Subject: Six-axis arm for our machine-tending cells

We build enclosed cells that load lathes and grinders. Each needs a small six-axis industrial arm, and we expect to take 1,200 a year. The arm stands upright on our plinth, among chips and coolant spray.

It must carry 8 kg at a reach of 818 mm, measured from the base axis to the wrist centre. The load's centre lies up to 100 mm in front of the tool flange and 50 mm off its axis. The arm should return to a taught point within ±0.05 mm. With the full load at full stretch, the base must make a quarter turn in one second. It must turn through at least 300° in all.

The whole arm must meet IP67 at 5 to 40 °C. No cable or hose may run outside between the foot and the forearm, because chips catch on them. We need two 6 bar air lines at the forearm for grippers.

If the power fails, the arm must hold its load. If a drive overruns, the base, shoulder and elbow must be stopped mechanically at the drive's full torque.

Our plinth top is 220 mm square, with four M10 bolts on a 160 mm square. Two 6 mm locating pins stand at opposite corners, 88 mm and 60 mm from the centre lines. Connectors may overhang at the back. Tools follow ISO 9409-1-31.5-4-M5. The servo amplifiers are in our cabinet, which gives 200 V and about 1 kW. Two fitters lift the arm into place, so it must stay under 50 kg.

We understand that you machine, cut and bend sheet, weld, paint and assemble in house. Established suppliers near you cast, forge, mould plastics and rubber, cut gears, extrude, heat-treat and plate.

---

## What 8 kg at full stretch asks of each joint

The reach is made up of 40 mm from the base axis to the shoulder, 345 mm of lower arm and √(430² + 50²) = 433 mm from elbow to wrist. The flange is 75 mm past the wrist centre, so the load's centre is up to √(175² + 50²) = 182 mm from it.

For the arm's own weight I allow 9.1 kg for the lower arm, 4.2 kg for the elbow, and 6.5 kg for forearm and wrist. These are estimates.

| Joint | Needed, N m | Working | Rated / peak, N m | Motor × ratio, before losses |
|---|---|---|---|---|
| J1 base | 78, accelerating | 12.4 kg m² × 6.3 rad/s² | 66 / 200 | 1.27 × 1.5 × 50 = 95 |
| J2 shoulder | 150, holding | 9.81 × (8 × 0.960 + 9.1 × 0.19 + 4.2 × 0.345 + 6.5 × 0.675) | 153 / 395 | 2.39 × 80 = 191 |
| J3 elbow | 69, holding | 9.81 × (8 × 0.615 + 6.5 × 0.33) | 82 / 178 | 1.27 × 1.25 × 80 = 127 |
| J4, J5 wrist | 15, holding | 9.81 × 8 × 0.182, plus 0.6 for the wrist | 17 / 34 | 0.32 × 1.5 × 50 = 24 |
| J6 flange | 3.9, holding | 9.81 × 8 × 0.05 | 12 / 16 | 0.48 × 1.36 × 30 = 20 |

J2 has only 2% in hand, and that only when it holds the full load at full stretch.

## Choosing the layout

| Choice | Alternative | Why it loses |
|---|---|---|
| Strain wave reducers | Planetary gearboxes | 3 arcmin of backlash at J1 is 0.8 mm at the flange, 893 mm out |
| Two cheeks on the lower arm, drives on one side and cables on the other | One cheek, with cables through hollow reducers | A hollow unit of size 32 is 147 mm across; a cup unit of that size is 112 |
| J6 motor in the forearm, with belt and mitre gears | J6 motor in line behind the flange | The motor is 94 mm long; the load's lever grows to 274 mm and J5 needs 22 N m |

The shoulder and elbow therefore turn on a reducer at one side and a hollow stainless journal in a ball bearing at the other. The journals are bored 72 and 42 mm for the harness. The far cheek slides onto both journals and finds its place before its four M6 screws are tightened, so the bearings are not forced out of line.

## Drives in the room that is left

J2's motor drives its reducer directly through an adapter, which keeps the pair on one axis across the turret. The other five motors lie off their reducers' axes and drive by toothed belt. Their plates slide 3 mm in slots to tension the belts.

J1 and J4 use hollow reducers, because the harness has to pass along their axes. In each, a liner fixed to the output side keeps it off the spinning bore. J6's belt turns a shaft on the J5 axis, and a pair of mitre gears turns the corner. Bending the wrist also turns this train, so the controller has to correct J6.

Every motor has a 24 V brake that closes when the power goes.

## Leading twelve lines through the joints

Ten motor leads and two air tubes rise through J1. The bundle is 20 mm across, and the liner is 27.9 mm inside at its narrowest. Six lines go on through J4 in a 13.5 mm bundle, in a tube bored 16.4 mm.

The cable bears 360° of twist a metre. The harness is tied on each side of J1 and J4, with loose turns between. J1 spreads ±170° over an estimated 500 mm, or 340° a metre. J4 spreads ±190° over about 530 mm, or 358° a metre. Both lengths must be kept when the harness is tied. With 6% and under 1% in hand on estimates, both must be measured, and J4's turns lengthened, before release.

One 75-pole connector at the back takes all power and signals; 56 poles are used. The air ends in two M5 outlets on the forearm.

## Stopping an overrun

J1's peak torque puts 200 / 0.066 = 3.0 kN on a hardened 12 mm pin. Its lever is about 4.4 mm, which gives 79 MPa in bending. The mild steel finger that strikes it is 22 × 15 mm at its root and sees 97 MPa. A blow at speed bends the finger, which is changed from outside under its own cover.

J2's rear buffer takes 395 / 0.080 = 4.9 kN, or 5 MPa over its 35 mm face. J2's forward stop and both of J3's are also pads or buffers between aluminium faces.

## Keeping coolant out

Nine rotary seals close the joints, and ten nitrile gaskets the covers, the connector panel and the air block. Each gasket is 2 mm thick. What lies on them bears on metal and squeezes them to 1.6 mm, whatever the screw torque. Joints bolted metal to metal get a film of liquid gasket. A port in the pedestal serves a leak test and then takes a membrane vent.

## Materials and processes at 1,200 a year

| Pieces | Material | Process, and what it asks |
|---|---|---|
| Pedestal, turret, both arm halves, elbow housing and cover, forearm, wrist, four domed covers | aluminium A356 | Gravity die casting; mostly 1.5° of draft and 1.5 mm of stock on machined faces. Sand cores form the hollows of pedestal, turret, elbow and forearm |
| Neck, turret hub, motor adapter, hollow pulleys, J4 tube | aluminium 6061-T6 | Turned, since their fits are round |
| Journals, nose, tool flange | stainless steel 303 | Turned; most carry seals or meet coolant |
| Motor plates, stop finger | mild steel S235 | Laser cut; threads tapped in the plates |
| Flat covers, connector panel, plug plate and bracket | aluminium 5052-H32 | Laser cut; the bracket bent |
| J1 liner; mouth of the J4 tube | acetal | Moulded with 0.55° of draft; turned |
| Gaskets; pads and clamp inserts | nitrile | Die cut; moulded |

Pressure die casting would not take the sand cores, and a turret without cores would have to be split and sealed again. Reducers, motors, belts, bearings, rotary seals and connectors are bought.

## Building it and getting back in

The arm goes together from the foot upward. The turret's screws are driven from inside the pedestal. J2's motor, adapter and reducer are joined on the bench and slide in as one unit. The near half of the lower arm follows, then the elbow, then the far half. Neck and forearm are joined on the bench too, and their screws into J4 are driven along the forearm with a long key.

The J1 and J4 belts encircle the harness. The leads and air tubes part at plugs and unions near them, so a new belt slips over the end. The two motor plates are open at one side for the same reason.

## Check against the brief

| Target | Verdict |
|---|---|
| 8 kg at 818 mm | Joint torque met by calculation at J3 to J6; J2 needs 150 of 153 N m, a margin smaller than the doubt in the estimated weights, so it is to be weighed and tested; past 153, J2 needs a larger reducer |
| ±0.05 mm | To be tested |
| Quarter turn in 1 s | Met by calculation: 78 of 200 N m peak, and 180 of 375°/s; repeated turns need about 0.4 s of rest each to stay within the rated 66 N m |
| 300° of base turn | Met: 340° |
| IP67, 5 to 40 °C | To be tested |
| Nothing outside; two air lines | Met: all twelve lines run inside, and two 4 mm tubes reach 10 bar fittings at the forearm |
| Holds on power failure | Brakes on all six motors; holding to be tested |
| Stops at full torque | J1 met by calculation, with 97 of the finger's 235 MPa yield strength; the pads of J2 and J3 to be tested |
| Plinth | Met: the foot is 190 mm square and the rear panel with its screw heads reaches 107 mm from the axis, of 110; only connectors overhang; holes and pins match |
| Tool flange | Met for four M5 on 31.5 mm, dowel and recess; the 40 mm rim stands only 2 mm out of the nose, so tools must centre in the recess; I have to ask whether yours can, or shorten the nose |
| 200 V, about 1 kW | Voltage met by six 200 V motors, but your cabinet must also give 24 V for brakes and 5 V for encoders, still to be asked; the motors total 1.9 kW, so power is to be worked out and tested on the working cycle |
| Under 50 kg | Met by estimate: 33 to 38 kg; to be weighed |
| 1,200 a year | Processes chosen for it; output to be tested |

Weak spots that stay open:

- J1's motor and belt come out from below, so that repair takes the arm off its plinth. Could your plinth be open beneath?
- J4, J5 and J6 have no mechanical stops. A J4 overrun would over-twist the harness. J4 turns 380°, so it needs a travelling stop, which isn't in the model yet.
- The seal lips lean inward to hold grease, so water presses on their backs. Unless they stay tight under immersion, outward lips must be added.
- The seals of the neck and of the J2 drive run on aluminium, and wear there must be watched. Both running surfaces need hard anodising, not yet specified.
- A blow at full speed and load can squeeze the J2 and J3 pads until the metal behind them meets; the arm must then be inspected. The blow's energy must be worked out and the pads sized for it.
- With the shoulder far forward, only the controller keeps the forearm off the pedestal. It must bar that zone, which is to be agreed with you.

design.py (build123d, millimetres) builds the pieces and their assembly, and ends with product, the parts list, where each made piece names the folder of its shop programs. Its other words: bodies: what moves as one, the first standing still; joins: how the copies of a body hold; joints: a tree, each at 0 in the pose drawn; couples: gears, screws, belts and cables; cables: drawn only; order: each copy with the way it comes from, and how far; show: about six seconds of the product at work; stands: false if it is held, hung or bolted down; mounted: what a wall, door or bench holds; yearly: how many are made in a year; spec: the ratings, loads, sizes and flows of such a product; drives: what moves each axis; tools: tool points with their payload; unit: two parts of one bought reducer or screw. Part 1 of 5:

FILE: design.py
"""Six-axis industrial arm: 8 kg payload, 818 mm reach, sealed."""

import math
from bisect import bisect
from functools import cache
from itertools import accumulate
from typing import NamedTuple

from build123d import *


# ---------------------------------------------------------------- axes and pose
SHOULDER_AHEAD, SHOULDER_HEIGHT = 40, 380
ARM_LENGTH = 345
ELBOW_OFFSET, FOREARM_LENGTH = 50, 430
FLANGE_REACH = 75
BASE_TURN, ARM_LEAN, FOREARM_RISE, WRIST_BEND = 7, 28.5, 8.5, 43.5
LIMITS = {1: (-170, 170), 2: (-65, 145), 3: (-70, 190), 4: (-190, 190), 5: (-135, 135), 6: (-360, 360)}  # from each axis's zero

# Each link above the pedestal is drawn with Z along its pitch axis, toward the belt side.
BASE = Rot(0, 0, BASE_TURN)
TURRET = Rot(90, 0, 0)
SHOULDER = (-SHOULDER_AHEAD, SHOULDER_HEIGHT)
ARM = TURRET * Pos(*SHOULDER) * Rot(0, 0, 90 - ARM_LEAN)
ELBOW = ARM * Pos(ARM_LENGTH, 0) * Rot(0, 0, ARM_LEAN - 90 - FOREARM_RISE)
FOREARM = ELBOW * Pos(-FOREARM_LENGTH, ELBOW_OFFSET)
WRIST = FOREARM * Rot(0, 0, WRIST_BEND)

# ---------------------------------------------------------------- shop sizes
STOCK = 1.5  # left on cast faces that are machined
DRAFT = 1.5
BLEND, WIDE_BLEND = 2, 8  # where a pad or a barrel grows out of a casting
LEAD = 0.5  # lead-in chamfer
PRINT = 20  # how far a sand core reaches into the die
GASKET, GASKET_GAP, GASKET_EYE = 2, 1.6, 6  # nitrile of 40 Shore A as cut, as squeezed when its cover bears on metal, and round a screw
GASKET_STOP, GASKET_BAND = 7, 4.5  # a cast cover's stop round each screw, and the recess for the gasket of a flat cover
LID_SHEET, SUNK_HEAD = 4, 9  # aluminium hatch covers, and the countersink of their screws
DOWEL, SMALL_DOWEL, DOWEL_PLAY = (4, 10), (3, 8), 0.02
TURNED_DOWEL_PLAY = 0.1  # in a piece whose pilot is turned in another set-up than the dowel's hole
PLUG_LENGTH, PLUG_TAP, FINE = 8, 11, 1  # taper screw plugs DIN 906, and the pitch of their threads
ZERO_KEY = 3  # width of the key that sets an axis to its zero
# J2 and J3 end on pads that are squeezed between cast faces: J2 at -66.5 and 150 degrees, J3 at -79 and 191.5. The pads of rubber are NBR of 90 Shore A.
J2_BUFFER, J3_BUFFER, BUFFER_STUD = (35, 25), (35, 16), (6, 8)  # solid polyurethane on a steel base, for the backward swings
PAD_EDGE = 1  # radius of a rubber pad's edges
PITCH = {3: 0.5, 4: 0.7, 5: 0.8, 6: 1, 8: 1.25}
CLEAR = {3: 3.4, 4: 4.5, 5: 5.5, 6: 6.6, 8: 9}
DRILL_POINT = 140
UP, DOWN, FRONT, REAR = (0, 0, 1), (0, 0, -1), (-1, 0, 0), (1, 0, 0)
FOOT = (Align.CENTER, Align.CENTER, Align.MIN)


class Holes(NamedTuple):
    """Like holes that start at points on a face and run against its normal, out."""
    points: list
    out: tuple
    d: float
    depth: float
    kind: str = "drill"  # drill, tap or ream
    spot: tuple = None  # counterbore above the points: diameter, height
    fine: float = 0  # pitch, where it is not the coarse one
    sink: float = 0  # diameter of a countersink

    @property
    def pitch(self):
        return self.fine or PITCH[self.d]


class Bore(NamedTuple):
    """A round pocket whose mouth lies at a point; cored is the diameter that is open before it is cut."""
    at: tuple
    out: tuple
    d: float
    depth: float
    cored: float = 0
    fit: bool = False
    above: float = 0  # how far it reaches above its mouth


class Notch(NamedTuple):
    """Half of a slot across a joint, which runs from a point out over the edge. At the axis's zero the key drops into both halves."""
    at: tuple
    out: tuple
    way: tuple
    depth: float = 3
    run: float = 13


def radial_notch(about, r, angle, z, out, depth=3):
    way = (math.cos(math.radians(angle)), math.sin(math.radians(angle)), 0)
    return Notch((about[0] + r * way[0], about[1] + r * way[1], z), out, way, depth)


def polar(circle, count, start=0, about=(0, 0)):
    turns = [math.radians(start + 360 * k / count) for k in range(count)]
    return [(about[0] + circle / 2 * math.cos(t), about[1] + circle / 2 * math.sin(t)) for t in turns]


def grid(across, along, about=(0, 0)):
    return [(about[0] + i * across / 2, about[1] + j * along / 2) for i in (-1, 1) for j in (-1, 1)]


def at_z(z, points):
    return [(x, y, z) for x, y in points]


def at_x(x, points):
    return [(x, y, z) for y, z in points]


def at_y(y, points):
    return [(x, y, z) for x, z in points]


def on(place, points, z=0):
    return [tuple((place * Pos(x, y, z)).position) for x, y in points]


def dowel_of(unit):
    return DOWEL if unit.out_d > 55 else SMALL_DOWEL


def dowel_hole(unit, z, out, turn=0, play=DOWEL_PLAY):
    """Where the dowel in a reducer's output clocks the link; turn is how far the output is turned against the link."""
    (d, length), (circle, angle) = dowel_of(unit), unit.dowel
    return Holes(at_z(z, polar(circle, 1, turn - out[2] * angle)), out, d + play, length / 2 + 0.5, "ream")


def stop_seat(x, y, z, angle, pull=1, draft=0):
    """Where a buffer stands: it faces along an angle in the link's plane, and its seat leans by the draft toward the side that the die leaves."""
    return Plane((x, y, z), x_dir=(*polar(2, 1, angle - 90)[0], 0), z_dir=(*polar(2, 1, angle)[0], pull * math.tan(math.radians(draft)))).location


def buffer_hole(seat):
    return Holes([tuple(seat.position)], tuple(seat.z_axis.direction), BUFFER_STUD[0], BUFFER_STUD[1] + 1.5, "tap")


# ---------------------------------------------------------------- bought drives
class Servo(NamedTuple):
    name: str
    frame: float
    flange: float
    stator: float
    brake: tuple  # diameter, length
    encoder: tuple
    pilot: float
    circle: float
    screw: int
    screws: int
    shaft: tuple
    grams: tuple  # stator, rotor, brake, encoder


SERVO_750 = Servo("AC servo motor 750 W 200 V, 60 frame, 2.39 N m, 24 V brake, absolute encoder, shaft seal", 60, 7, 67, (56, 36), (46, 18), 50, 70, 5, 4, (14, 30), (1275, 435, 480, 80))
SERVO_400 = SERVO_750._replace(name="AC servo motor 400 W 200 V, 60 frame, 1.27 N m, 7000 rpm, 24 V brake, absolute encoder", stator=46, encoder=(46, 24), grams=(850, 300, 480, 90))
SERVO_100 = Servo("AC servo motor 100 W 200 V, 40 frame, 0.32 N m, 7000 rpm, 24 V brake, absolute encoder, short shaft", 40, 6, 42, (38, 24), (34, 16), 30, 46, 4, 2, (8, 15), (290, 80, 160, 40))
SERVO_150 = SERVO_100._replace(name="AC servo motor 150 W 200 V, 40 frame, 0.48 N m, 7000 rpm, 24 V brake, absolute encoder, short shaft", stator=54, grams=(360, 100, 160, 40))
SOCKET_HEIGHT, SOCKET_SIDE = 7, 12
SHAFT_END_TAP = Holes([(0, 0, SERVO_750.shaft[1])], UP, 5, 12)
KEYS = {14: (5, 2), 8: (2, 0.8)}  # DIN 6885 keys by shaft: width, and rise above the shaft
COLLAR = (10.5, 4.5)  # the shoulder that places a pulley on a shaft of 8: its diameter, and its height above a small motor's face


class HollowUnit(NamedTuple):
    name: str
    od: float
    flange: float
    circle: float
    screw: int
    body: float
    depth: float
    out_z: float
    length: float
    bore: float
    shaft: float
    out_d: float
    out_circle: float
    in_d: float
    in_circle: float
    in_screw: int
    dowel: tuple  # circle and angle of the dowel in its output
    grams: tuple  # housing, output, input

    @property
    def in_z(self):
        return self.out_z + 1 - self.length


J1_UNIT = HollowUnit("strain wave reducer, hollow unit 32, 50 to 1, 76 N m, bore 36, nickel-plated, with grease ports", 147, 11, 132, 5, 115, 32.5, 25, 65.5, 36, 44, 97, 72, 54, 45, 4, (72, 15), (3010, 900, 400))
J4_UNIT = HollowUnit("strain wave reducer, hollow unit 17, 50 to 1, high torque, 21 N m, bore 19, sealed and greased for life", 84, 7, 74, 3, 64, 28.5, 20, 56.5, 19, 24, 54, 40, 32, 25.5, 3, (40, 15), (680, 200, 120))
HOLLOW_SCREWS, HOLLOW_IN_SCREWS = 12, 6


class CupUnit(NamedTuple):
    name: str
    teeth_d: float
    od: float
    flange: float
    circle: float
    screws: int
    screw: int
    body: float
    out_z: float
    out_d: float
    out_circle: float
    out_screws: int
    out_screw: int
    pilot: float
    cover: tuple  # diameter and height of the input bearing's cover; None where the motor carries the wave generator
    shaft: tuple  # diameter, and how far its end lies behind the flange's seat
    dowel: tuple  # circle and angle of the dowel in its output
    grams: tuple  # housing, output, input


J2_UNIT = CupUnit("strain wave reducer, compact cup unit 32, 80 to 1, high torque, 153 N m, 4800 rpm, with grease ports", 81, 112, 14, 102, 12, 5, 92, 40, 72, 54, 8, 8, 36, None, (14, 17), (54, 22.5), (1350, 800, 300))
J3_UNIT = CupUnit("strain wave reducer, compact cup unit 25 with input shaft, 80 to 1, high torque, 82 N m, nickel-plated, sealed and greased for life", 63, 90, 8, 80, 12, 4, 72, 32, 56, 42, 8, 6, 24, (68, 4), (14, 30), (42, 22.5), (720, 300, 190))
J5_UNIT = CupUnit("strain wave reducer, short cup unit 17 with input shaft, 50 to 1, high torque, 21 N m, nickel-plated, sealed and greased for life", 43, 62, 4, 55, 8, 3, 48, 21, 38, 27, 8, 3, 14, (48, 1.5), (8, 17), (27, 22.5), (170, 110, 55))
J6_UNIT = CupUnit("strain wave reducer, short cup unit 17 with bevel gear shaft, 30 to 1, 12 N m, 7300 rpm, nickel-plated, sealed and greased for life", 43, 62, 4, 55, 4, 3, 48, 18, 38, 14, 6, 3, 8, (30, 12), (8, 36.5), (28, 90), (215, 100, 70))
J2_SPIGOT = (84, 79, 2.5)  # on the back of the J2 unit, which centres it on the motor: outside, inside, height
PILOT_HEIGHT = 3
SEAT_PLAY, RING_GRIP = 0.03, 0.026  # of a pilot in its bore; of a seat on a bearing's outer ring


class Tooth(NamedTuple):
    name: str
    pitch: float
    land: float  # from the pitch line in to the pulley's rim
    back: float
    groove: float  # diameter of its round bottom
    deep: float
    tip: float  # radius where a groove meets the rim
    width: float  # of the belt
    face: float  # between a pulley's flanges
    rim: float  # thickness of a flange


HTD5 = Tooth("HTD 5M", 5, 0.57, 1.1, 3.2, 2.2, 0.45, 12, 13, 1)
HTD3 = Tooth("HTD 3M", 3, 0.38, 0.8, 1.9, 1.3, 0.25, 6, 6.6, 0.7)
HTD3_WIDE = HTD3._replace(width=9, face=9.6)
HTD_FLANK = 8  # degrees that a groove's flanks open


class Belt(NamedTuple):
    """An endless belt from the driven pulley at the origin to the motor's pulley along X."""
    tooth: Tooth
    driven: int
    driver: int
    teeth: int

    @property
    def radii(self):
        return [n * self.tooth.pitch / math.tau for n in (self.driven, self.driver)]

    @property
    def centres(self):
        (a, b), c = self.radii, self.teeth * self.tooth.pitch / 3
        for _ in range(20):
            slant = math.asin((a - b) / c)
            c = (self.teeth * self.tooth.pitch - math.pi * (a + b) - 2 * slant * (a - b)) / (2 * math.cos(slant))
        return c


J1_BELT, J3_BELT = Belt(HTD5, 36, 24, 51), Belt(HTD5, 30, 24, 98)
J4_BELT, J5_BELT, J6_BELT = Belt(HTD3, 36, 24, 60), Belt(HTD3_WIDE, 30, 20, 100), Belt(HTD3_WIDE, 30, 22, 144)
MITRE_TEETH, MITRE_MODULE, MITRE_FACE, MITRE_BACK, MITRE_HUB = 20, 1, 4, 20, 16
MITRE_FRONT, MITRE_BACKLASH = 9.2, 0.06  # the hub's face toward the apex; the pair's backlash, which a shim behind each gear sets
GEAR_SHIM, GEAR_WASHER = (8, 11, 0.5), (3.2, 9, 0.8)  # bore, outside, thickness
GEAR_SEAT, GEAR_SHAFT_END, GEAR_KEY = MITRE_BACK + GEAR_SHIM[2], 9.5, (15, 8)  # from the apex: a shaft's shoulder and end, and its key's middle and length
SLOT_TRAVEL = 3  # of a motor plate, to tighten its belt

# ---------------------------------------------------------------- pedestal
DRUM = 162
PEDESTAL_TOP, PEDESTAL_WAIST = 194, 182
PEDESTAL_WALL = 6
FOOT_SIDE, FOOT_CORNER, FOOT_TOP, FOOT_PARTING = 190, 10, 16, 8
FLARE_FLAT, FLARE_DIAGONAL, FLARE_BLEND, FLARE_SWEEP = 93, 123, 14, 14
UNDERSIDE, NOTCH = 7, 84
SCALLOP_START, SCALLOP_RADIUS = 57.5, 24
FLOOR_BOLTS, FLOOR_SEAT = grid(160, 160), 14
HATCH_FLAT, HATCH_DIAGONAL = 78, 84  # opening underneath
TOP_RING = 15
DATUM_PAD = (42, 7, 2)
FOOT_DOWELS = [(88, 60), (-88, -60)]  # locate the robot on its stand
PANEL_LEAN, PANEL_FOOT = 5, (102, 15)
PANEL_SIZE, PANEL_WINDOW, PANEL_SHEET = (112, 131), (84, 116, 7), 4
BOX_TOP = (79, 180)
PANEL = Pos(PANEL_FOOT[0], 0, PANEL_FOOT[1]) * Rot(0, 90 - PANEL_LEAN, 0) * Rot(0, 0, 90) * Pos(0, PANEL_SIZE[1] / 2)
PANEL_SCREWS = [(x, y) for x in (-50.5, 50.5) for y in (-56, 0, 56)]
BOTTOM_SCREWS = grid(174, 72) + grid(72, 174)  # at the corners of the cover
BOTTOM_FLAT, BOTTOM_DIAGONAL = 93, 93
POST_CIRCLE, POST_D, POST_HEAD = 131, 10, (13, 3)
POST_POINTS = polar(POST_CIRCLE, 4)[:3]
J1_MOTOR_TURN, J1_MOTOR_Z, BIG_PLATE = 135, 124, 5
J1_SCREW_TURN = 15
J1_SCREWS = polar(J1_UNIT.circle, HOLLOW_SCREWS, J1_SCREW_TURN)
J1_SUNK = (9.5, 5.3)  # the screws' heads lie in the reducer's flange, so that the stop finger passes over them
STOP_PIN, STOP_SUNK, STOP_POINT = (12, 28), 9, polar(J1_UNIT.circle, 1, 270)  # J1's hardened stop pin, which also clocks the reducer
STOP_PIN_GRIP = 0.04  # its hole in the pedestal is reamed undersize
STOP_SLOT = 0.3  # its hole in the reducer's flange is this much longer along the radius, so that only the pilot centres the reducer
ACCESS_D, ACCESS_TURNS = 9.5, [turn for turn in range(0, 360, 30) if turn % 90]  # ways for the turret's screws and their driver
ACCESS_POINTS = [polar(J1_UNIT.circle, 1, turn)[0] for turn in ACCESS_TURNS]
PORT_Y, PORT_SEATS, PORT_SEAL = -24.5, [(-71, 183), (-74.5, 166)], (6.7, 11, 1)  # grease inlet and outlet of J1
GREASE_WAY, PORT_BOSS_LOW = 3, 157
BOX_SLOPE = Vector(BOX_TOP[1] - PANEL_FOOT[1] - PANEL_SIZE[1], 0, 13).normalized()
TEST_PORT, VENT_HEAD = (82.5, -35, 171), (12, 8)  # the sealed arm is tried for leaks here; then a vent closes the port
EARTH_POINT, EARTH_DEPTH, EARTH_BOSS = (33, 43), 19, (32, 12, 11.5)  # on the panel, and on a bare boss behind it

PEDESTAL_BORE = Bore((0, 0, PEDESTAL_TOP), UP, J1_UNIT.body + SEAT_PLAY, PEDESTAL_TOP - PORT_BOSS_LOW + 1, J1_UNIT.body - 2 * STOCK, True)
PEDESTAL_NOTCH = radial_notch((0, 0), 78, 0, PEDESTAL_TOP, UP)
PEDESTAL_HOLES = {
    "reducer": Holes(at_z(PEDESTAL_TOP, J1_SCREWS), UP, J1_UNIT.screw, 11.5, "tap"),
    "stop": Holes(at_z(PEDESTAL_TOP, STOP_POINT), UP, STOP_PIN[0] - STOP_PIN_GRIP, STOP_SUNK, "ream"),
    "access": Holes(at_z(PEDESTAL_TOP, ACCESS_POINTS), UP, ACCESS_D, PEDESTAL_TOP - PORT_BOSS_LOW + 4),
    "posts": Holes(at_z(PEDESTAL_TOP - POST_HEAD[1], POST_POINTS), UP, POST_D, TOP_RING, "ream", (POST_HEAD[0] + 0.5, POST_HEAD[1])),
    "floor": Holes(at_z(FLOOR_SEAT, FLOOR_BOLTS), UP, 12, FLOOR_SEAT + 1, "drill", (26, FOOT_TOP - FLOOR_SEAT)),
    "dowels": Holes(at_z(0, FOOT_DOWELS), DOWN, 6, 8, "ream"),
    "bottom": Holes(at_z(UNDERSIDE, BOTTOM_SCREWS), DOWN, 4, 7.1, "tap"),
    "ports": Holes([(x, PORT_Y, z) for x, z in PORT_SEATS], FRONT, 6, 9.5, "tap", (13, 12)),
    "grease": Holes([(x, PORT_Y, z) for x, z in PORT_SEATS], FRONT, GREASE_WAY, 25),
    "test": Holes([TEST_PORT], tuple(BOX_SLOPE), 8, 16, "tap", fine=FINE),
    "panel": Holes(on(PANEL, PANEL_SCREWS), tuple(PANEL.z_axis.direction), 4, 8, "tap"),
    "earth": Holes(on(PANEL, [EARTH_POINT], -EARTH_DEPTH), tuple(PANEL.z_axis.direction), 4, 6.2, "tap", (16, STOCK)),
}

# ---------------------------------------------------------------- turret
SKIRT, LEDGE, TURRET_FLAT = 195.5, 302, 58
TURRET_WALL = 5.5
BARREL_RADIUS, BARREL_END = 62, 61.5
HUMP = [(84, 290), (50, 357), (2, 417)]
FRONT_PAD = [(-81.5, 250), (-99, 250), (-99, 260), (-94, 262), (-92, 274), (-88, 274), (-86, 279), (-81.5, 279)]  # hard rubber, which the bridge's knee strikes when J2 overruns forward
FRONT_PAD_WIDTH, FRONT_PAD_SCREW = 22, (-85, 268)  # the screw only keeps it in its slot
PLINTH, REAR_LUG = (-85, 264.5, 37, 24), (97, 264, 12, 16)  # face, middle, height and width of the pad's cast seat, and of the lug behind the drum
PLINTH_RIB = ([(-77, 240), (-66, 240), (-66, 280), (-77, 296)], 16)  # backs that seat
FRONT_PAD_HOLE = Holes([(*FRONT_PAD_SCREW, 0)], FRONT, CLEAR[5], FRONT_PAD[0][0] - FRONT_PAD_SCREW[0] + 1, "drill", (10.5, 12))
BACK_LUG_TILT = 10
J2_BACK_SEAT = stop_seat(55, 301.6, -76.5, 90 + BACK_LUG_TILT, -1, DRAFT)  # on a lug under the far cheek
BACK_LUG = [(-49, 36, 58), (-8, 36, 24), (18, 36, 15)]  # along the lug from the buffer's middle: place, width, depth
BACK_LUG_REACH, BACK_LUG_HOLLOW = 73.5, (12, 60, 4, (-3, -46))  # its rear face, whose root lies within the drum, and the room between its ribs
TAG_SIZE, TAG_HEIGHT, TAG_SEAT, TAG_SHEET = (40, 54), 268, 82, 4
TAG_SCREWS = [(-12.5, 17), (12.5, 17)]
KEY_SLOT, KEY_SCREWS, KEY_WASHER = (ZERO_KEY, 1.5), grid(12, 30, (0, 219)), (3.2, 7, 0.5)
HUB_D, HUB_PLAY, HUB_THICK, HUB_WEB, HUB_LAND, HUB_RING = 145, 0.17, 12, 10, 128, 16
SKIRT_BORE, HUB_PILOT, J1_SEAL = 152, 7, (J1_UNIT.od, 155, 4)  # the seal runs on the reducer's flange
HUB_Z = PEDESTAL_TOP + J1_UNIT.out_z
HUB_SCREWS = [polar(J1_UNIT.circle, 1, BASE_TURN + turn)[0] for turn in ACCESS_TURNS]  # driven from inside the pedestal
HUB_DOWEL = polar(J1_UNIT.circle, 1, J1_SCREW_TURN + 180)  # clocks the turret on the hub

# J1's stop is a mild steel finger in the turret's far side, which meets the pin one degree past each limit. It takes the drive's torque unharmed;
# a blow at speed bends its shank, which takes up the energy, and it is then changed from outside, under its own cover
FINGER_HEAD, FINGER_ROOT, FINGER_THICK, FINGER_PLAY = (58, 16, 4), 248, 15, 0.2
FINGER_SHANK, FINGER_TIP = (22, 228), (8.5, 213, PEDESTAL_TOP + J1_UNIT.flange + 0.8)  # width and lower end; the tip's width, upper and lower end
FINGER_Z, FINGER_Y = FINGER_THICK / 2 - J1_UNIT.circle / 2, FINGER_ROOT + FINGER_HEAD[1] / 2
FINGER_POCKET = (FINGER_HEAD[0] + 2 * FINGER_PLAY, FINGER_HEAD[1] + 2 * FINGER_PLAY, FINGER_HEAD[2] + FINGER_PLAY)
FINGER_ROOM, FINGER_BLOCK = (38, 53, 5, (0, 231)), (74, 38, 48)  # for the shank to bend in; width, height and inner face of the block behind the head
FINGER_CORING = [((53, 11, 3, (0, FINGER_Y)), FINGER_Z - STOCK), ((32, 47, 3, (0, 232)), FINGER_Z - 7)]  # what the die forms of these pockets, and its floors
STOP_LID = Plane((0, 234.5, -82), x_dir=REAR, z_dir=DOWN).location
STOP_LID_SIZE, STOP_WINDOW, STOP_LID_SCREWS = (86, 75, 5), (59, 60, 4), grid(76, 56)

LID_SLOPE, LID_MIDDLE, LID_SIZE, LID_WINDOW = 33, (41.5, 363.5), (91, 70, 5), (62, 54, 8)  # hatch in the hump, over the J2 motor's plugs
LID = Plane((*LID_MIDDLE, 0), x_dir=UP, z_dir=(*polar(2, 1, LID_SLOPE)[0], 0)).location
LID_SCREWS, LID_FRAME, LID_BOSS = grid(80, 48), 6, (11, 13)
LID_POCKET = (LID_SIZE[0] + 1, LID_SIZE[1] + 1, LID_SIZE[2] + 0.5)
J2_SEAL, SLEEVE_BORE, SLEEVE_ENDS, SLEEVE_GRIP = (100, 115, 9), J2_UNIT.body + 3, (52.5, 70), 0.1  # the seal runs on a sleeve in the lower arm
J2_OUTPUT_Z, ADAPTER_THICK, ADAPTER_PILOT, SEAT_RING = 80, 10, 86, 12
J2_UNIT_Z = J2_OUTPUT_Z - J2_UNIT.out_z
J2_MOTOR_Z = J2_UNIT_Z - J2_UNIT.flange - ADAPTER_THICK
J2_SHAFT_END, CAM_WEB = J2_MOTOR_Z + SERVO_750.shaft[1] - J2_UNIT_Z, 3
J2_PORTS = [Holes([(x, 0, J2_UNIT.out_z + PILOT_HEIGHT)], UP, d, 19, "tap", fine=FINE) for x, d in ((0, 10), (12, 8))]  # grease inlet and outlet, under the belt cover


class Trunnion(NamedTuple):
    """A hollow journal whose flange is sunk into a link's far side; heights count outward from the link's middle."""
    journal: float
    bore: float
    flange: float
    circle: float
    screws: int
    screw: int
    seat: float
    thick: float
    end: float
    opening: float  # in the link behind it
    spigot: float = 0  # how far it reaches into that opening


SHOULDER_TRUNNION = Trunnion(80, 72, 100, 90, 8, 4, 52, 4, 84, 82, 3)
ELBOW_TRUNNION = Trunnion(50, 42, 76, 64, 6, 4, 52, 4, 79, 54)
WRIST_TRUNNION = Trunnion(25, 14, 48, 40, 4, 3, 22, 4, 44, 34)
TRUNNION_WALL, TRUNNION_TAP = 12, 9.1  # the holes end blind, since the screws' heads lie outside the seals
JOURNAL_PLAY, CABLE_FLARE = 0.02, 4  # the support arm slides onto its journals; their mouths are flared for the harness
J2_NOTCH_R, J3_NOTCH_R = 57, 48
TURRET_NOTCHES = [Notch((DRUM / 2, SKIRT + 10, 0), REAR, (0, -1, 0), KEY_SLOT[1]), radial_notch(SHOULDER, J2_NOTCH_R, 180, -BARREL_END, DOWN)]

TURRET_BORES = {
    "J1 seal": Bore((0, SKIRT, 0), (0, -1, 0), J1_SEAL[1], J1_SEAL[2] + LEAD, SKIRT_BORE - 2 * STOCK, True),
    "skirt": Bore((0, SKIRT + J1_SEAL[2] + LEAD, 0), (0, -1, 0), SKIRT_BORE, HUB_Z + HUB_THICK - HUB_PILOT - SKIRT - J1_SEAL[2] - LEAD, HUB_D - 2 * STOCK),
    "hub": Bore((0, HUB_Z + HUB_THICK - HUB_PILOT, 0), (0, -1, 0), HUB_D, HUB_PILOT, HUB_LAND - 8, True),
    "J2 seal": Bore((*SHOULDER, BARREL_END), UP, J2_SEAL[1], J2_SEAL[2] + LEAD, J2_UNIT.od + 1 - 2 * STOCK, True),
    "reducer": Bore((*SHOULDER, BARREL_END - J2_SEAL[2] - LEAD), UP, J2_UNIT.od + 1, BARREL_END - J2_SEAL[2] - LEAD - J2_MOTOR_Z, ADAPTER_PILOT - 2 * STOCK),
    "adapter": Bore((*SHOULDER, J2_MOTOR_Z), UP, ADAPTER_PILOT, SEAT_RING + 1, ADAPTER_PILOT - 2 * STOCK, True),
    "trunnion": Bore((*SHOULDER, -BARREL_END), DOWN, SHOULDER_TRUNNION.flange + 0.5, BARREL_END - SHOULDER_TRUNNION.seat, SHOULDER_TRUNNION.opening - 2 * STOCK),
    "trunnion pilot": Bore((*SHOULDER, -SHOULDER_TRUNNION.seat), DOWN, SHOULDER_TRUNNION.opening, TRUNNION_WALL + 1, SHOULDER_TRUNNION.opening - 2 * STOCK, True),
}
TURRET_HOLES = {
    "hub": Holes(at_y(HUB_Z + HUB_THICK, [(x, -y) for x, y in HUB_SCREWS]), (0, -1, 0), 5, 11.5, "tap"),
    "dowel": Holes(at_y(HUB_Z + HUB_THICK, [(x, -y) for x, y in HUB_DOWEL]), (0, -1, 0), DOWEL[0] + DOWEL_PLAY, DOWEL[1] / 2 + 0.5, "ream"),
    "finger": Holes([(0, FINGER_Y, FINGER_Z)], DOWN, 5, 12.5, "tap"),
    "stop cover": Holes(on(STOP_LID, STOP_LID_SCREWS), DOWN, 4, 7.1, "tap"),
    "buffer": buffer_hole(J2_BACK_SEAT),
    "front pad": Holes([(FRONT_PAD[0][0], FRONT_PAD_SCREW[1], 0)], FRONT, 5, 8, "tap"),
    "cover": Holes(on(LID, LID_SCREWS), tuple(LID.z_axis.direction), 4, 9.1, "tap"),
    "reducer": Holes(at_z(J2_MOTOR_Z, polar(J2_UNIT.circle, J2_UNIT.screws, 0, SHOULDER)), UP, J2_UNIT.screw, SEAT_RING + 2, "tap"),
    "trunnion": Holes(at_z(-SHOULDER_TRUNNION.seat, polar(SHOULDER_TRUNNION.circle, SHOULDER_TRUNNION.screws, 22.5, SHOULDER)), DOWN, 4, TRUNNION_TAP, "tap"),
    "plate": Holes(at_z(TAG_SEAT, [(x, TAG_HEIGHT + y) for x, y in TAG_SCREWS]), UP, 5, 7.5, "tap"),
    "key": Holes(at_z(DRUM / 2 - 0.6, KEY_SCREWS), UP, 3, 6, "tap", (7.5, 1)),
    "drain": Holes([(76.5, 204, 22)], REAR, 4, 7, "tap", (9.5, 4)),  # for grease that the reducer loses; it lies above the seal's seat
}

# ---------------------------------------------------------------- lower arm; outlines are chains of circles (x, y, radius), hollow where the radius is negative
ARM_OUTLINE = [(0, 0, 63), (135, 288, 380), (232, 88, 180), (ARM_LENGTH, 0, 55), (219, 111, -100), (141, 161, -150)]
CHEEK_IN, CHEEK_PARTING, CHEEK_FLOOR, CHEEK_RIM, CHEEK_WALL = 62.5, 67, 68.5, 92, 5
CHEEK_STEPS = [(CHEEK_IN, 2.5), (CHEEK_IN + 1.5, 0.4), (CHEEK_PARTING, -0.7), (CHEEK_RIM + STOCK, 0.1)]  # height, inset
BRIDGE_ENDS, BRIDGE_FRONT, BRIDGE_CORNER = (92, 211), [(137, 1), (92, -27)], 10  # centres of its corners
BRIDGE_JOINT, BRIDGE_TAPER, BRIDGE_WALL = -52, 2.1, 5
BRIDGE_BACK_ENDS, BRIDGE_HEEL = (104, 203), -58  # its back is shorter than its front, so that turret and neck clear it while a buffer is squeezed
BRIDGE_SCREWS = [(93, -28), (105, -79.5), (202, -80), (210, -1)]  # the support arm finds its place on the two journals before these are tightened
BRIDGE_WINDOW = (180, -40, 62, 50)
ARM_COVER_SCREWS = [(2, -60), (164, -84), (343, -52), (302, 30.5), (164, 3.5), (47, 34)]
COVER_HEIGHT, COVER_DRAFT, ARM_CROWN = 18, 3, (12, 100, 70)  # radii of the shoulder and the crown, and the slope where they meet
ARM_COVER_WALL, COVER_SEAT, COVER_BOSS, COVER_SPOT = 3.5, 3, 12, 8.5
PAD_POINTS, PAD_SIZE, PAD_WEB = [(67, 20), (289, 26)], (13, 3), 1  # bosses for the shipping brackets, and the height of the web that blends each into its joint's rim
FOLD_SEAT, FOLD_PAD_WIDTH = stop_seat(180, 9.85, 0, 90, -1, 1), 50  # a wedge of hard rubber on the bridge's front, whose crest the neck comes down on when J3 folds too far
FOLD_PAD, FOLD_PAD_HOLES = [(-30, 0), (31, 0), (31, 17), (17, 17), (-30, 3)], Holes([(0, y, 5) for y in (-15, 15)], UP, CLEAR[4], 6, "drill", (8.5, 10))
STOP_WALL, FOLD_RIB, KNEE_RIB = 7, (11, 13), (133, -1, 22, -24)  # the bridge's upper wall; width and depth of the rib for the wedge's screws; middle, diameter and end of the rib in the knee
CHEEK_BLOCK = (62, -77, 12, 40, 14, 90)  # backs the far cheek where it lands on J2's rear buffer: middle, slope, length, width, height
J2_BOSS_TOP, J3_SEAT, SUPPORT_SEAT = 88, 75, 70
J3_CENTRE = (ARM_LENGTH, 0)
J3_DRIVE = Pos(ARM_LENGTH, 0, J3_SEAT) * Rot(0, 0, 193.7)
J3_MOTOR = J3_DRIVE * Pos(J3_BELT.centres, 0)
J3_PLATE_SCREWS, J3_PLATE_SIZE, J3_WINDOW = grid(82, 46), (98, 60), (68, 62, 8)
J3_PAD = (J3_PLATE_SIZE[0] + 2 * SLOT_TRAVEL + 2, J3_PLATE_SIZE[1] + 3, 8.5)
J3_NOTCH, J3_BELT_Z = (22, 18, 5, (-30, 0)), 96.5  # way for the motor's sockets
SHOULDER_BEARING, SHOULDER_SEAL = (80, 100, 10), (80, 100, 10)  # bore, outside, width
ELBOW_BEARING, ELBOW_SEAL = (50, 65, 7), (50, 72, 8)
SEAL_Z, BEARING_LIP = 63, 3
CLAMP_PLACES, CLAMP_SPAN, CLAMP_ROOM, CLAMP_SHEET, CLAMP_WIDTH, CLAMP_SEAT = [(120, -50), (238, -50)], 52, (35, 13.4), 1.5, 12, 72
CLAMP_BEND, CLAMP_EAR = 1.5, 5
INSERT_HEIGHT, INSERT_LAYERS, INSERT_PITCH = 15, (10.6, 4.6), 6.5  # the rubber block in each clamp, as moulded; heights of its signal and power holes, and their pitch
INSERT_GRIP, INSERT_SLIT = 0.4, 0.8  # each hole is this much smaller than its line, which is pressed in through a slit
INSERT_SQUEEZE = INSERT_HEIGHT - CLAMP_ROOM[1]
SUPPORT_NOTCHES = [radial_notch((0, 0), J2_NOTCH_R, 90, -CHEEK_IN, UP), radial_notch(J3_CENTRE, J3_NOTCH_R, -45, -CHEEK_IN, UP)]

ARM_BORES = {
    "J2 sleeve": Bore((0, 0, CHEEK_IN), DOWN, J2_SEAL[0], SLEEVE_ENDS[1] - CHEEK_IN, J2_UNIT.body - 1, True),
    "J2 pocket": Bore((0, 0, SLEEVE_ENDS[1]), DOWN, SLEEVE_BORE, J2_OUTPUT_Z - SLEEVE_ENDS[1], J2_UNIT.pilot - 2 * STOCK),
    "J2 pilot": Bore((0, 0, J2_OUTPUT_Z), DOWN, J2_UNIT.pilot + SEAT_PLAY, J2_BOSS_TOP - J2_OUTPUT_Z + 2, J2_UNIT.pilot - 2 * STOCK, True),
    "J2 face": Bore((0, 0, J2_BOSS_TOP + STOCK), UP, 74, STOCK, J2_UNIT.pilot - 2 * STOCK),
    "J3 seat": Bore((*J3_CENTRE, J3_SEAT + STOCK), UP, J3_UNIT.od + 2, STOCK, J3_UNIT.body - 2 * STOCK, above=CHEEK_RIM - J3_SEAT),
    "J3 pilot": Bore((*J3_CENTRE, J3_SEAT), UP, J3_UNIT.body + SEAT_PLAY, J3_SEAT - CHEEK_IN + 1, J3_UNIT.body - 2 * STOCK, True),
}
ARM_HOLES = {
    "J2": Holes(at_z(J2_BOSS_TOP, polar(J2_UNIT.out_circle, J2_UNIT.out_screws)), UP, CLEAR[8], J2_BOSS_TOP - J2_OUTPUT_Z + 2),
    "J3": Holes(at_z(J3_SEAT, polar(J3_UNIT.circle, J3_UNIT.screws, 15, J3_CENTRE)), UP, 4, 9.1, "tap"),
    "motor": Holes(on(J3_MOTOR, J3_PLATE_SCREWS), UP, 4, 8.1, "tap"),
    "cover": Holes(at_z(CHEEK_RIM, ARM_COVER_SCREWS), UP, 4, 10, "tap"),
    "bridge": Holes(at_z(BRIDGE_JOINT, BRIDGE_SCREWS), DOWN, 6, 15, "tap"),
    "dowel": dowel_hole(J2_UNIT, J2_OUTPUT_Z, DOWN),
    "fold pad": Holes(on(FOLD_SEAT, [at[:2] for at in FOLD_PAD_HOLES.points]), tuple(FOLD_SEAT.z_axis.direction), 4, 8.5, "tap"),
}
SHOULDER_BEARING_Z, ELBOW_BEARING_Z = SEAL_Z + SHOULDER_SEAL[2], SEAL_Z + ELBOW_SEAL[2]
SHOULDER_BOSS, ELBOW_BOSS = SHOULDER_BEARING_Z + SHOULDER_BEARING[2] + BEARING_LIP, ELBOW_BEARING_Z + ELBOW_BEARING[2] + BEARING_LIP
SUPPORT_BORES = {
    "shoulder": Bore((0, 0, -CHEEK_IN), UP, SHOULDER_BEARING[1] - RING_GRIP, SHOULDER_BEARING_Z + SHOULDER_BEARING[2] - CHEEK_IN, SHOULDER_BEARING[1] - 6, True),
    "elbow seal": Bore((*J3_CENTRE, -CHEEK_IN), UP, ELBOW_SEAL[1], ELBOW_BEARING_Z - CHEEK_IN, ELBOW_BEARING[1] - 4, True),
    "elbow": Bore((*J3_CENTRE, -ELBOW_BEARING_Z), UP, ELBOW_BEARING[1] - RING_GRIP, ELBOW_BEARING[2], ELBOW_BEARING[1] - 4, True),
}
CLAMP_SCREWS = [(x, y + side * CLAMP_SPAN / 2) for x, y in CLAMP_PLACES for side in (-1, 1)]
SUPPORT_HOLES = {
    "bridge": Holes(at_z(-SUPPORT_SEAT, BRIDGE_SCREWS), DOWN, CLEAR[6], SUPPORT_SEAT + BRIDGE_JOINT + 1, "drill", (11, 3)),
    "cover": Holes(at_z(-CHEEK_RIM, ARM_COVER_SCREWS), DOWN, 4, 10, "tap"),
    "clamps": Holes(at_z(-CLAMP_SEAT, CLAMP_SCREWS), DOWN, 4, 6, "tap"),
    "pads": Holes(at_z(PAD_SIZE[1] - CHEEK_IN, PAD_POINTS), UP, 6, 9, "tap"),
}
ARM_COVER_HOLES = Holes(at_z(COVER_SEAT, ARM_COVER_SCREWS), UP, CLEAR[4], COVER_SEAT + GASKET_GAP + 0.1, "drill", (COVER_SPOT, 14))

# ---------------------------------------------------------------- elbow; rows are x, lowest y, highest y, half width, fullness
ELBOW_FRONT, ELBOW_BACK, ELBOW_RADIUS, ELBOW_WALL = -89, 62, 53, 5
HEAD_ROWS = [(-92, -1, 101, 51, 2), (-64, -3, 103, 53, 2), (-40, -10, 105, 55, 2.2), (-8, -32, 106, 56, 2.8), (28, -48, 106, 56, 3.3), (66, -52, 102, 56, 3.6)]
CAP_ROWS = [(60, -52, 103.5, 56.2, 3.6), (71, -51, 97, 55.5, 3.6), (85, -46, 81, 54, 3.6), (98, -33, 62, 51, 3.6), (105, -22, 51, 46, 3.4), (108, -12, 41, 36, 3.2)]
CAP_WALL, CAP_SEAT, CAP_BOSS, CAP_SCREWS = 3.5, 3, 15, [(y, z) for y in (-37, 88) for z in (-34, 34)]
HEAD_PADS, HEAD_PAD_TOP, HEAD_PAD_SIZE = (-27, 33), 111, (17, 74)
HEAD_SEAM, SEAM_DEPTH = HEAD_ROWS[1], 0.7
J3_OUTPUT_Z, J3_WALL, J3_SEAL = J3_SEAT - J3_UNIT.out_z, 8, (J3_UNIT.body, 84, 7)
J4_CENTRE, J4_SEAT, J4_RING, NECK_SEAL = (ELBOW_OFFSET, 0), -58, 9, (70, 90, 10)
J4_PLATE_ENDS, J4_PLATE_SEAT = (-31, 79), (36, 16)
J4_PLATE_X, J4_PLATE_SCREWS, SMALL_PLATE = -9, [(y, z) for y in J4_PLATE_ENDS for z in (-13, 13)], 4
J4_NOTCH_R = 49
J3_BACK_SEAT, ELBOW_LUG = stop_seat(-68, 97.5, -37.5, 102, -1, DRAFT), [(-36, 36, 30), (18, 36, 15)]  # on a lug on the head's far shoulder, and that lug's sections
J3_BACK_FLAT = J3_BUFFER[0] + 2  # the seat is cast flat this wide, into the shoulder
ELBOW_NOTCHES = {"J3": radial_notch((0, 0), J3_NOTCH_R, 45, -BARREL_END, DOWN)._replace(run=7), "J4": Notch((ELBOW_FRONT, ELBOW_OFFSET + J4_NOTCH_R, 0), FRONT, (0, 1, 0))}

ELBOW_BORES = {
    "J3 seal": Bore((0, 0, BARREL_END), UP, J3_SEAL[1], J3_SEAL[2] + LEAD, J3_UNIT.body, True),
    "J3 pocket": Bore((0, 0, BARREL_END - J3_SEAL[2] - LEAD), UP, J3_UNIT.body + 3, BARREL_END - J3_SEAL[2] - LEAD - J3_OUTPUT_Z, J3_UNIT.pilot - 2 * STOCK),
    "J3 pilot": Bore((0, 0, J3_OUTPUT_Z), UP, J3_UNIT.pilot + SEAT_PLAY, J3_WALL + 2, J3_UNIT.pilot - 2 * STOCK, True),
    "trunnion": Bore((0, 0, -BARREL_END), DOWN, ELBOW_TRUNNION.flange, BARREL_END - ELBOW_TRUNNION.seat, ELBOW_TRUNNION.opening, True),
    "seal": Bore((ELBOW_FRONT, *J4_CENTRE), FRONT, NECK_SEAL[1], NECK_SEAL[2] + LEAD, J4_UNIT.od - 1, True),
    "J4 seat": Bore((ELBOW_FRONT + NECK_SEAL[2] + LEAD, *J4_CENTRE), FRONT, J4_UNIT.od + 2, J4_SEAT - ELBOW_FRONT - NECK_SEAL[2] - LEAD, J4_UNIT.body - 2 * STOCK),
    "J4 pilot": Bore((J4_SEAT, *J4_CENTRE), FRONT, J4_UNIT.body + SEAT_PLAY, J4_UNIT.depth + 1, J4_UNIT.body - 2 * STOCK, True),
}
ELBOW_HOLES = {
    "J3": Holes(at_z(J3_OUTPUT_Z - J3_WALL, polar(J3_UNIT.out_circle, J3_UNIT.out_screws, 22.5)), DOWN, CLEAR[J3_UNIT.out_screw], J3_WALL + 2, "drill", (11, 2)),
    "dowel": dowel_hole(J3_UNIT, J3_OUTPUT_Z, UP, 22.5),
    "trunnion": Holes(at_z(-ELBOW_TRUNNION.seat, polar(ELBOW_TRUNNION.circle, ELBOW_TRUNNION.screws)), DOWN, 4, TRUNNION_TAP, "tap"),
    "J4": Holes(at_x(J4_SEAT, polar(J4_UNIT.circle, HOLLOW_SCREWS, 15, J4_CENTRE)), FRONT, 3, J4_RING + 1.5, "tap"),
    "motor": Holes(at_x(J4_PLATE_X, J4_PLATE_SCREWS), REAR, 4, 9.1, "tap"),
    "cover": Holes(at_x(ELBOW_BACK, CAP_SCREWS), REAR, 4, 9, "tap"),
    "pads": Holes(at_y(HEAD_PAD_TOP - 1, [(x, z) for x in HEAD_PADS for z in (-28, 28)]), (0, 1, 0), 5, 7, "tap", (11, 2)),
    "buffer": buffer_hole(J3_BACK_SEAT),
}
CAP_X = ELBOW_BACK + GASKET_GAP
CAP_HOLES = Holes(at_x(CAP_X + CAP_SEAT, CAP_SCREWS), REAR, CLEAR[4], CAP_SEAT + GASKET_GAP + 1, "drill", (7.5, 30))

# ---------------------------------------------------------------- neck and forearm
NECK_FRONT, NECK_D, NECK_GAP = -156, (102, 98), 0.6
NECK_BORE, NECK_WEB, NECK_SPIGOT, NECK_CIRCLE, NECK_SCREWS = 64, 12, (92, 3), 82, 6
NECK_SEAM, NECK_DOWEL = 0.2, polar(NECK_CIRCLE, 1)  # the spigot's face bears, and the rims stand this far apart
FOREARM_END = FOREARM_LENGTH + NECK_FRONT
NECK_POINTS, NECK_GRIP = polar(NECK_CIRCLE, NECK_SCREWS, 30), 40  # the screws go in from the neck's rear face, and clamp this much of it
FOREARM_RING, FOREARM_ROOM = 255, (85, 74, 190)  # where the ring for their threads starts; diameter, height and start of the room before it
NECK_POST, POST_ROOM = 36.5, (15, 220)  # radius of the tie post on the neck's face; diameter and start of its room in the forearm
FOREARM_SIDE = [(4, 156, -120), (98, -101, 150), (177, -61, 110), (223, 7, 30)]
FOREARM_OUTLINE = [(0, 0, 35.5), *[(x, -y, r) for x, y, r in FOREARM_SIDE], *FOREARM_SIDE[::-1]]
FOREARM_RIM, FOREARM_FLOOR, FOREARM_WALL, FOREARM_STEP, FORK_GAP = 42, 35, 5, 254.5, 62
FOREARM_STEPS = [(0, -2.2), (22, -1.6), (FOREARM_RIM + STOCK, 0.1)]  # height, inset
FORK_ROOT = [(57, 9), (102, 54)]
FORK_LAND, FORK_RELIEF = 66, 1  # outside a land round J5 the fork is eased, for the nose to swing in
FOREARM_WINDOW, FOREARM_OPENING, END_CAP, END_CAP_X = (88, 236, 48, 8), NECK_BORE, (50, 7), 78
FOREARM_PAD, FOREARM_PAD_TOP = (145, 18, 68), 59
FOREARM_COVER_SCREWS = [(22, -30.5), (113, -41.5), (245, 0), (113, 41.5), (22, 30.5)]
FOREARM_CROWN = (12, 44, 62)
FOREARM_COVER_WALL, FOREARM_COVER_BOSS, FOREARM_COVER_SEAT = 3, 12, 5.5
FOREARM_COVER_Z = FOREARM_RIM + GASKET_GAP
J5_SEAT, WRIST_PLATE_SCREWS, WRIST_PLATE_SIZE = 40, grid(28, 60), (42, 69)
SERVICE_X, SERVICE_SIZE, SERVICE_SEAT, SERVICE_PORTS = 176.5, (77, 45, 9), 19, (-8, 8)
SERVICE_SCREWS, SERVICE_TAPS, SERVICE_WINDOW = grid(66, 34), [(-22, -17), (-22, 17)], (-14, 26, 28)
ANCHOR_X, ANCHOR_SIZE, ANCHOR_TAPS = 227.5, (14, 34), (-10, 10)
SADDLE_X, SADDLE_SEAT, SADDLE_SIZE, SADDLE_EDGE, SADDLE_ARCH, SADDLE_SCREWS = 42, 20, (19, 49, 17), 6, (23, 10), (-18, 18)
FOREARM_NOTCH = Notch((-36, 0, -37), FRONT, UP, 1.5)

FOREARM_BORES = {
    **{f"{side} seat": Bore((0, 0, way * FOREARM_RIM), (0, 0, way), J5_UNIT.od + 1, FOREARM_RIM - J5_SEAT, J5_UNIT.body - 2 * STOCK) for side, way in (("near", 1), ("far", -1))},
    **{f"{side} pilot": Bore((0, 0, way * J5_SEAT), (0, 0, way), J5_UNIT.body + SEAT_PLAY, J5_SEAT - FORK_GAP / 2 + 1, J5_UNIT.body - 2 * STOCK, True) for side, way in (("near", 1), ("far", -1))},
    "neck": Bore((FOREARM_END, 0, 0), REAR, NECK_SPIGOT[0], NECK_SPIGOT[1], FOREARM_OPENING, True),
    "cap": Bore((FORK_ROOT[0][0], 0, 0), FRONT, END_CAP[0], END_CAP_X + END_CAP[1] - FORK_ROOT[0][0], END_CAP[0] - 3),
}
FOREARM_HOLES = {
    **{f"{side} wrist": Holes(at_z(way * J5_SEAT, polar(J5_UNIT.circle, J5_UNIT.screws)), (0, 0, way), 3, 6.8, "tap") for side, way in (("near", 1), ("far", -1))},
    **{f"{side} cover": Holes(at_z(way * FOREARM_RIM, FOREARM_COVER_SCREWS[1:4]), (0, 0, way), 4, 10.2, "tap") for side, way in (("near", 1), ("far", -1))},
    **{f"{side} fork": Holes(at_z(way * FOREARM_RIM, FOREARM_COVER_SCREWS[::4]), (0, 0, way), 4, 12.5, "tap") for side, way in (("near", 1), ("far", -1))},
    "near motor": Holes(on(Pos(J5_BELT.centres, 0, FOREARM_RIM), WRIST_PLATE_SCREWS), UP, 3, 8.5, "tap"),
    "far motor": Holes(on(Pos(J6_BELT.centres, 0, -FOREARM_RIM), WRIST_PLATE_SCREWS), DOWN, 3, 8.5, "tap"),
    "neck": Holes(at_x(FOREARM_END - NECK_SPIGOT[1], NECK_POINTS), REAR, 5, 11.5, "tap"),
    "dowel": Holes(at_x(FOREARM_END - NECK_SPIGOT[1], NECK_DOWEL), REAR, DOWEL[0] + DOWEL_PLAY, DOWEL[1] / 2 + 0.5, "ream"),
}

FOREARM_COVER_HOLES = Holes(at_z(FOREARM_COVER_SEAT, FOREARM_COVER_SCREWS), UP, CLEAR[4], FOREARM_COVER_SEAT + 2, "drill", (8, 12))
SERVICE_COVER_HOLES = {
    "block": Holes(on(Pos(SERVICE_X, 0, SERVICE_SEAT), SERVICE_SCREWS), UP, 4, 7.1, "tap"),
    "anchor": Holes([(ANCHOR_X, y, SERVICE_SEAT) for y in ANCHOR_TAPS], UP, 4, 4.5, "tap"),
    "saddle": Holes([(SADDLE_X, y, SADDLE_SEAT) for y in SADDLE_SCREWS], UP, 4, 6.1, "tap"),
}

# ---------------------------------------------------------------- wrist
WRIST_RADIUS, WRIST_SIDE, WRIST_FACE, WRIST_EDGE = 32, 29.5, 42, 5
WRIST_CONE = [(-WRIST_FACE - STOCK - 1, 31.5), (-20, 45)]
J5_OUTPUT_Z, J5_WALL, J5_SEAL = J5_SEAT - J5_UNIT.out_z, 5, (J5_UNIT.body, 58, 4)
WRIST_BEARING, WRIST_SEAL, SHAFT_BEARING, FLANGE_SEAL = (25, 37, 7), (25, 37, 5), (8, 16, 5), (40, 47, 4)
WRIST_PULLEY_Z = FOREARM_RIM + COLLAR[1]  # all four wrist pulleys seat on collars at this height
WRIST_BELT_Z = WRIST_PULLEY_Z + HTD3_WIDE.rim + HTD3_WIDE.face / 2
WRIST_PORTS = [(x, WRIST_RADIUS + 0.8, 0) for x in (-26, -9)]  # grease inlet and outlet of the gear room
WRIST_POCKET = (-33, 6, 16)  # a pocket behind each of the nose's screws: its middle, width and floor
WRIST_NOTCH, NOSE_ZERO = radial_notch((0, 0), 34, 180, -WRIST_SIDE, DOWN, 1.5), 27
NOSE_D, NOSE_END, NOSE_WAIST, NOSE_NOTCH, NOSE_SEAM = 62, 73, (60, 4), (6, 7), (64, 0.6, 0.4)
FLANGE_D, FLANGE_CIRCLE, FLANGE_DOWEL, FLANGE_RECESS = 40, 31.5, 5, (20, 8)  # rim, bolt circle, dowel and 20 H7 recess of ISO 9409-1-31.5-4-M5; 5 of its depth are free above the screw heads

WRIST_BORES = {
    "J5 seal": Bore((0, 0, WRIST_SIDE), UP, J5_SEAL[1], J5_SEAL[2] + 1, J5_UNIT.body - 2, True),
    "J5 pocket": Bore((0, 0, WRIST_SIDE - J5_SEAL[2] - 1), UP, J5_UNIT.body + 2, WRIST_SIDE - J5_SEAL[2] - 1 - J5_OUTPUT_Z),
    "J5 pilot": Bore((0, 0, J5_OUTPUT_Z), UP, J5_UNIT.pilot + SEAT_PLAY, J5_WALL + 2, 0, True),
    "trunnion": Bore((0, 0, -WRIST_SIDE), DOWN, WRIST_TRUNNION.flange, WRIST_SIDE - WRIST_TRUNNION.seat, WRIST_TRUNNION.opening - 4, True),
    "gear room": Bore((0, 0, -WRIST_TRUNNION.seat), DOWN, WRIST_TRUNNION.opening, WRIST_TRUNNION.seat + J5_OUTPUT_Z - J5_WALL),
    "J6": Bore((-WRIST_FACE, 0, 0), FRONT, J6_UNIT.cover[0] + SEAT_PLAY, J6_UNIT.cover[1] + 1, 0, True),
    "J6 gear": Bore((-WRIST_FACE + J6_UNIT.cover[1] + 1, 0, 0), FRONT, 24, WRIST_FACE - J6_UNIT.cover[1] - 8, 20),
}
WRIST_HOLES = {
    "J5": Holes(at_z(J5_OUTPUT_Z - J5_WALL, polar(J5_UNIT.out_circle, J5_UNIT.out_screws, 22.5)), DOWN, CLEAR[3], J5_WALL + 2),
    "dowel": dowel_hole(J5_UNIT, J5_OUTPUT_Z, UP, 22.5),
    "ports": Holes(WRIST_PORTS, (0, 1, 0), 8, PLUG_TAP, "tap", fine=FINE),
    "grease": Holes(WRIST_PORTS, (0, 1, 0), 4, 23),
    "trunnion": Holes(at_z(-WRIST_TRUNNION.seat, polar(WRIST_TRUNNION.circle, WRIST_TRUNNION.screws, 45)), DOWN, 3, 7.5, "tap"),
    "nose": Holes(at_x(-WRIST_FACE, polar(J6_UNIT.circle, J6_UNIT.screws, 45)), FRONT, 3, 8, "tap"),
}


# ---------------------------------------------------------------- turned pieces: (diameter, height) along the outside and the inside, from the lowest end
class Turned(NamedTuple):
    outside: list
    inside: list = []
    seam: tuple = None  # a groove round the outside: middle, width, depth


def stepped(start, *steps):
    """A contour from a start height and (diameter, end height) steps."""
    heights = [start, *(z for _, z in steps)]
    return [point for (d, z), low in zip(steps, heights) for point in ((d, low), (d, z))]


POST_LENGTH = PEDESTAL_TOP - J1_MOTOR_Z - BIG_PLATE
POST = Turned([(POST_D - 0.4, 0), (POST_D - 0.4, POST_LENGTH - TOP_RING - 1), *stepped(POST_LENGTH - TOP_RING, (POST_D + 0.04, POST_LENGTH - POST_HEAD[1]), (POST_HEAD[0], POST_LENGTH - 0.1))])
POST_HOLE = Holes([(0, 0, 0)], DOWN, 5, 11, "tap")
PULLEY_RECESS = 2


def hollow_pulley(unit, belt, hub):
    """Z = 0 bears on the reducer's input shaft. The belt is guided by the flanges of the motor's pulley."""
    rim, end = 2 * (belt.radii[0] - belt.tooth.land), hub + belt.tooth.face + 0.4 * (belt.tooth is HTD3)
    return Turned(stepped(-PULLEY_RECESS, (unit.in_d + 5, hub), (round(rim, 2), end)), stepped(-PULLEY_RECESS, (unit.in_d + SEAT_PLAY, 0), (unit.bore, end)))


J1_PULLEY, J4_PULLEY = hollow_pulley(J1_UNIT, J1_BELT, 2), hollow_pulley(J4_UNIT, J4_BELT, 1.5)
J1_PULLEY_HOLES, J4_PULLEY_HOLES = (Holes(at_z(pulley.outside[-1][1], polar(unit.in_circle, HOLLOW_IN_SCREWS)), UP, CLEAR[unit.in_screw], pulley.outside[-1][1] + 1) for pulley, unit in ((J1_PULLEY, J1_UNIT), (J4_PULLEY, J4_UNIT)))
J1_TUBE_CIRCLE, J4_TUBE_CIRCLE, TUBE_FLANGE = 48, 26.5, 2.5
TUBE_DRAFT = 0.55
TIE_POST_D, TIE_POST_LENGTH, LONG_POST_LENGTH, TIE_POST_HEAD = 8, 42, 95, (10.5, 2)
TIE_POST, LONG_POST = (Turned(stepped(0, (TIE_POST_D, length - TIE_POST_HEAD[1]), (TIE_POST_HEAD[0], length))) for length in (TIE_POST_LENGTH, LONG_POST_LENGTH))
TIE_POST_HOLE, LONG_POST_HOLE = Holes([(0, 0, 0)], DOWN, CLEAR[4], TIE_POST_LENGTH + 1), Holes([(0, 0, 0)], DOWN, 4, 12.2, "tap")
BASE_BUNDLE, ELBOW_BUNDLE, WRIST_BUNDLE = 20, 15, 13.5  # diameters of twelve, eight and six lines under a tie
BASE_POST, HUB_POST, HUB_POST_TURN = 27, 48, 40  # how far the posts below and above J1 lie off its axis; the upper one ends under the hatch
ELBOW_POSTS = [(-17.5, -30), (64.5, 41.5)]  # y and z of the posts on the J4 motor's plate: behind J3, and before J4


def liner(d, wall, length, flange):
    """A moulded tube that hangs from its flange."""
    taper = 2 * length * math.tan(math.radians(TUBE_DRAFT))
    return Turned([(d - taper, -length), (d, 0), (flange, 0), (flange, TUBE_FLANGE)], [(d - taper - 2 * wall, -length), (d - 2 * wall, TUBE_FLANGE)])


J1_TUBE = liner(J1_UNIT.bore - 2, 2, 108, 58)
J4_TUBE_LENGTH, J4_TUBE_D, J4_TUBE_INSIDE = 88, J4_UNIT.bore - 1, 16.4  # of aluminium and centred in the neck, so that the harness can't push it onto the spinning bore
J4_TUBE_SEAT, J4_TUBE_SEAT_LENGTH = J4_TUBE_D + 0.5, 10  # its seat in the neck, whose bore lets the knurled end pass
J4_TUBE = Turned([*stepped(-J4_TUBE_LENGTH, (J4_TUBE_D, -J4_TUBE_SEAT_LENGTH - 1)), *stepped(-J4_TUBE_SEAT_LENGTH, (J4_TUBE_SEAT, 0), (33, TUBE_FLANGE))])
J4_TUBE_BORE = Holes([(0, 0, TUBE_FLANGE)], UP, J4_TUBE_INSIDE, J4_TUBE_LENGTH + TUBE_FLANGE + 1, sink=19.5)
MOUTH_D, MOUTH_GRIP, MOUTH_FLARE = 23, 5, 3  # a ring on the tube's free end, which the harness slides over
MOUTH_KNURL = 0.5  # pitch of the tube's diamond knurl under it (DIN 82 RGE), which holds the acetal when the elbow is hot
MOUTH = Turned(stepped(-MOUTH_GRIP, (MOUTH_D, MOUTH_FLARE)), [*stepped(-MOUTH_GRIP, (J4_TUBE_D - 0.1, 0)), (J4_TUBE_INSIDE, 0), (J4_TUBE_INSIDE + 1, MOUTH_FLARE / 2), (MOUTH_D - 3, MOUTH_FLARE)])
J1_TUBE_HOLES, J4_TUBE_HOLES = (Holes(at_z(TUBE_FLANGE, polar(circle, 3)), UP, CLEAR[3], TUBE_FLANGE + 1) for circle in (J1_TUBE_CIRCLE, J4_TUBE_CIRCLE))
HUB = Turned(stepped(-1.5, (J1_UNIT.shaft + 5 - SEAT_PLAY, 0), (J1_UNIT.out_d, 1), (HUB_D - HUB_PLAY, HUB_THICK)), stepped(-1.5, (J1_UNIT.shaft + 1.6, 2), (J1_UNIT.bore - 1.8, HUB_WEB), (HUB_LAND - 12, HUB_THICK)))
HUB_HOLES = {
    "reducer": Holes(at_z(HUB_WEB, polar(J1_UNIT.out_circle, HOLLOW_SCREWS)), UP, CLEAR[5], HUB_WEB + 1),
    "turret": Holes(at_z(6, HUB_SCREWS), DOWN, CLEAR[5], HUB_THICK - 5, "drill", (ACCESS_D, 5)),
    "turret dowel": Holes(at_z(HUB_THICK, HUB_DOWEL), UP, DOWEL[0], DOWEL[1] / 2, "ream"),
    "dowel": dowel_hole(J1_UNIT, 0, DOWN, play=TURNED_DOWEL_PLAY),
    "post": Holes(at_z(5, polar(2 * HUB_POST, 1, HUB_POST_TURN)), DOWN, CLEAR[4], HUB_WEB - 4, "drill", (8, 5)),
    "tube": Holes(at_z(HUB_WEB, polar(J1_TUBE_CIRCLE, 3)), UP, 3, 6.3, "tap"),
}
HUB_NOTCH = (FINGER_ROOM[0] - 1, 40, 6, (0, -FINGER_Z + 19))  # for the stop finger
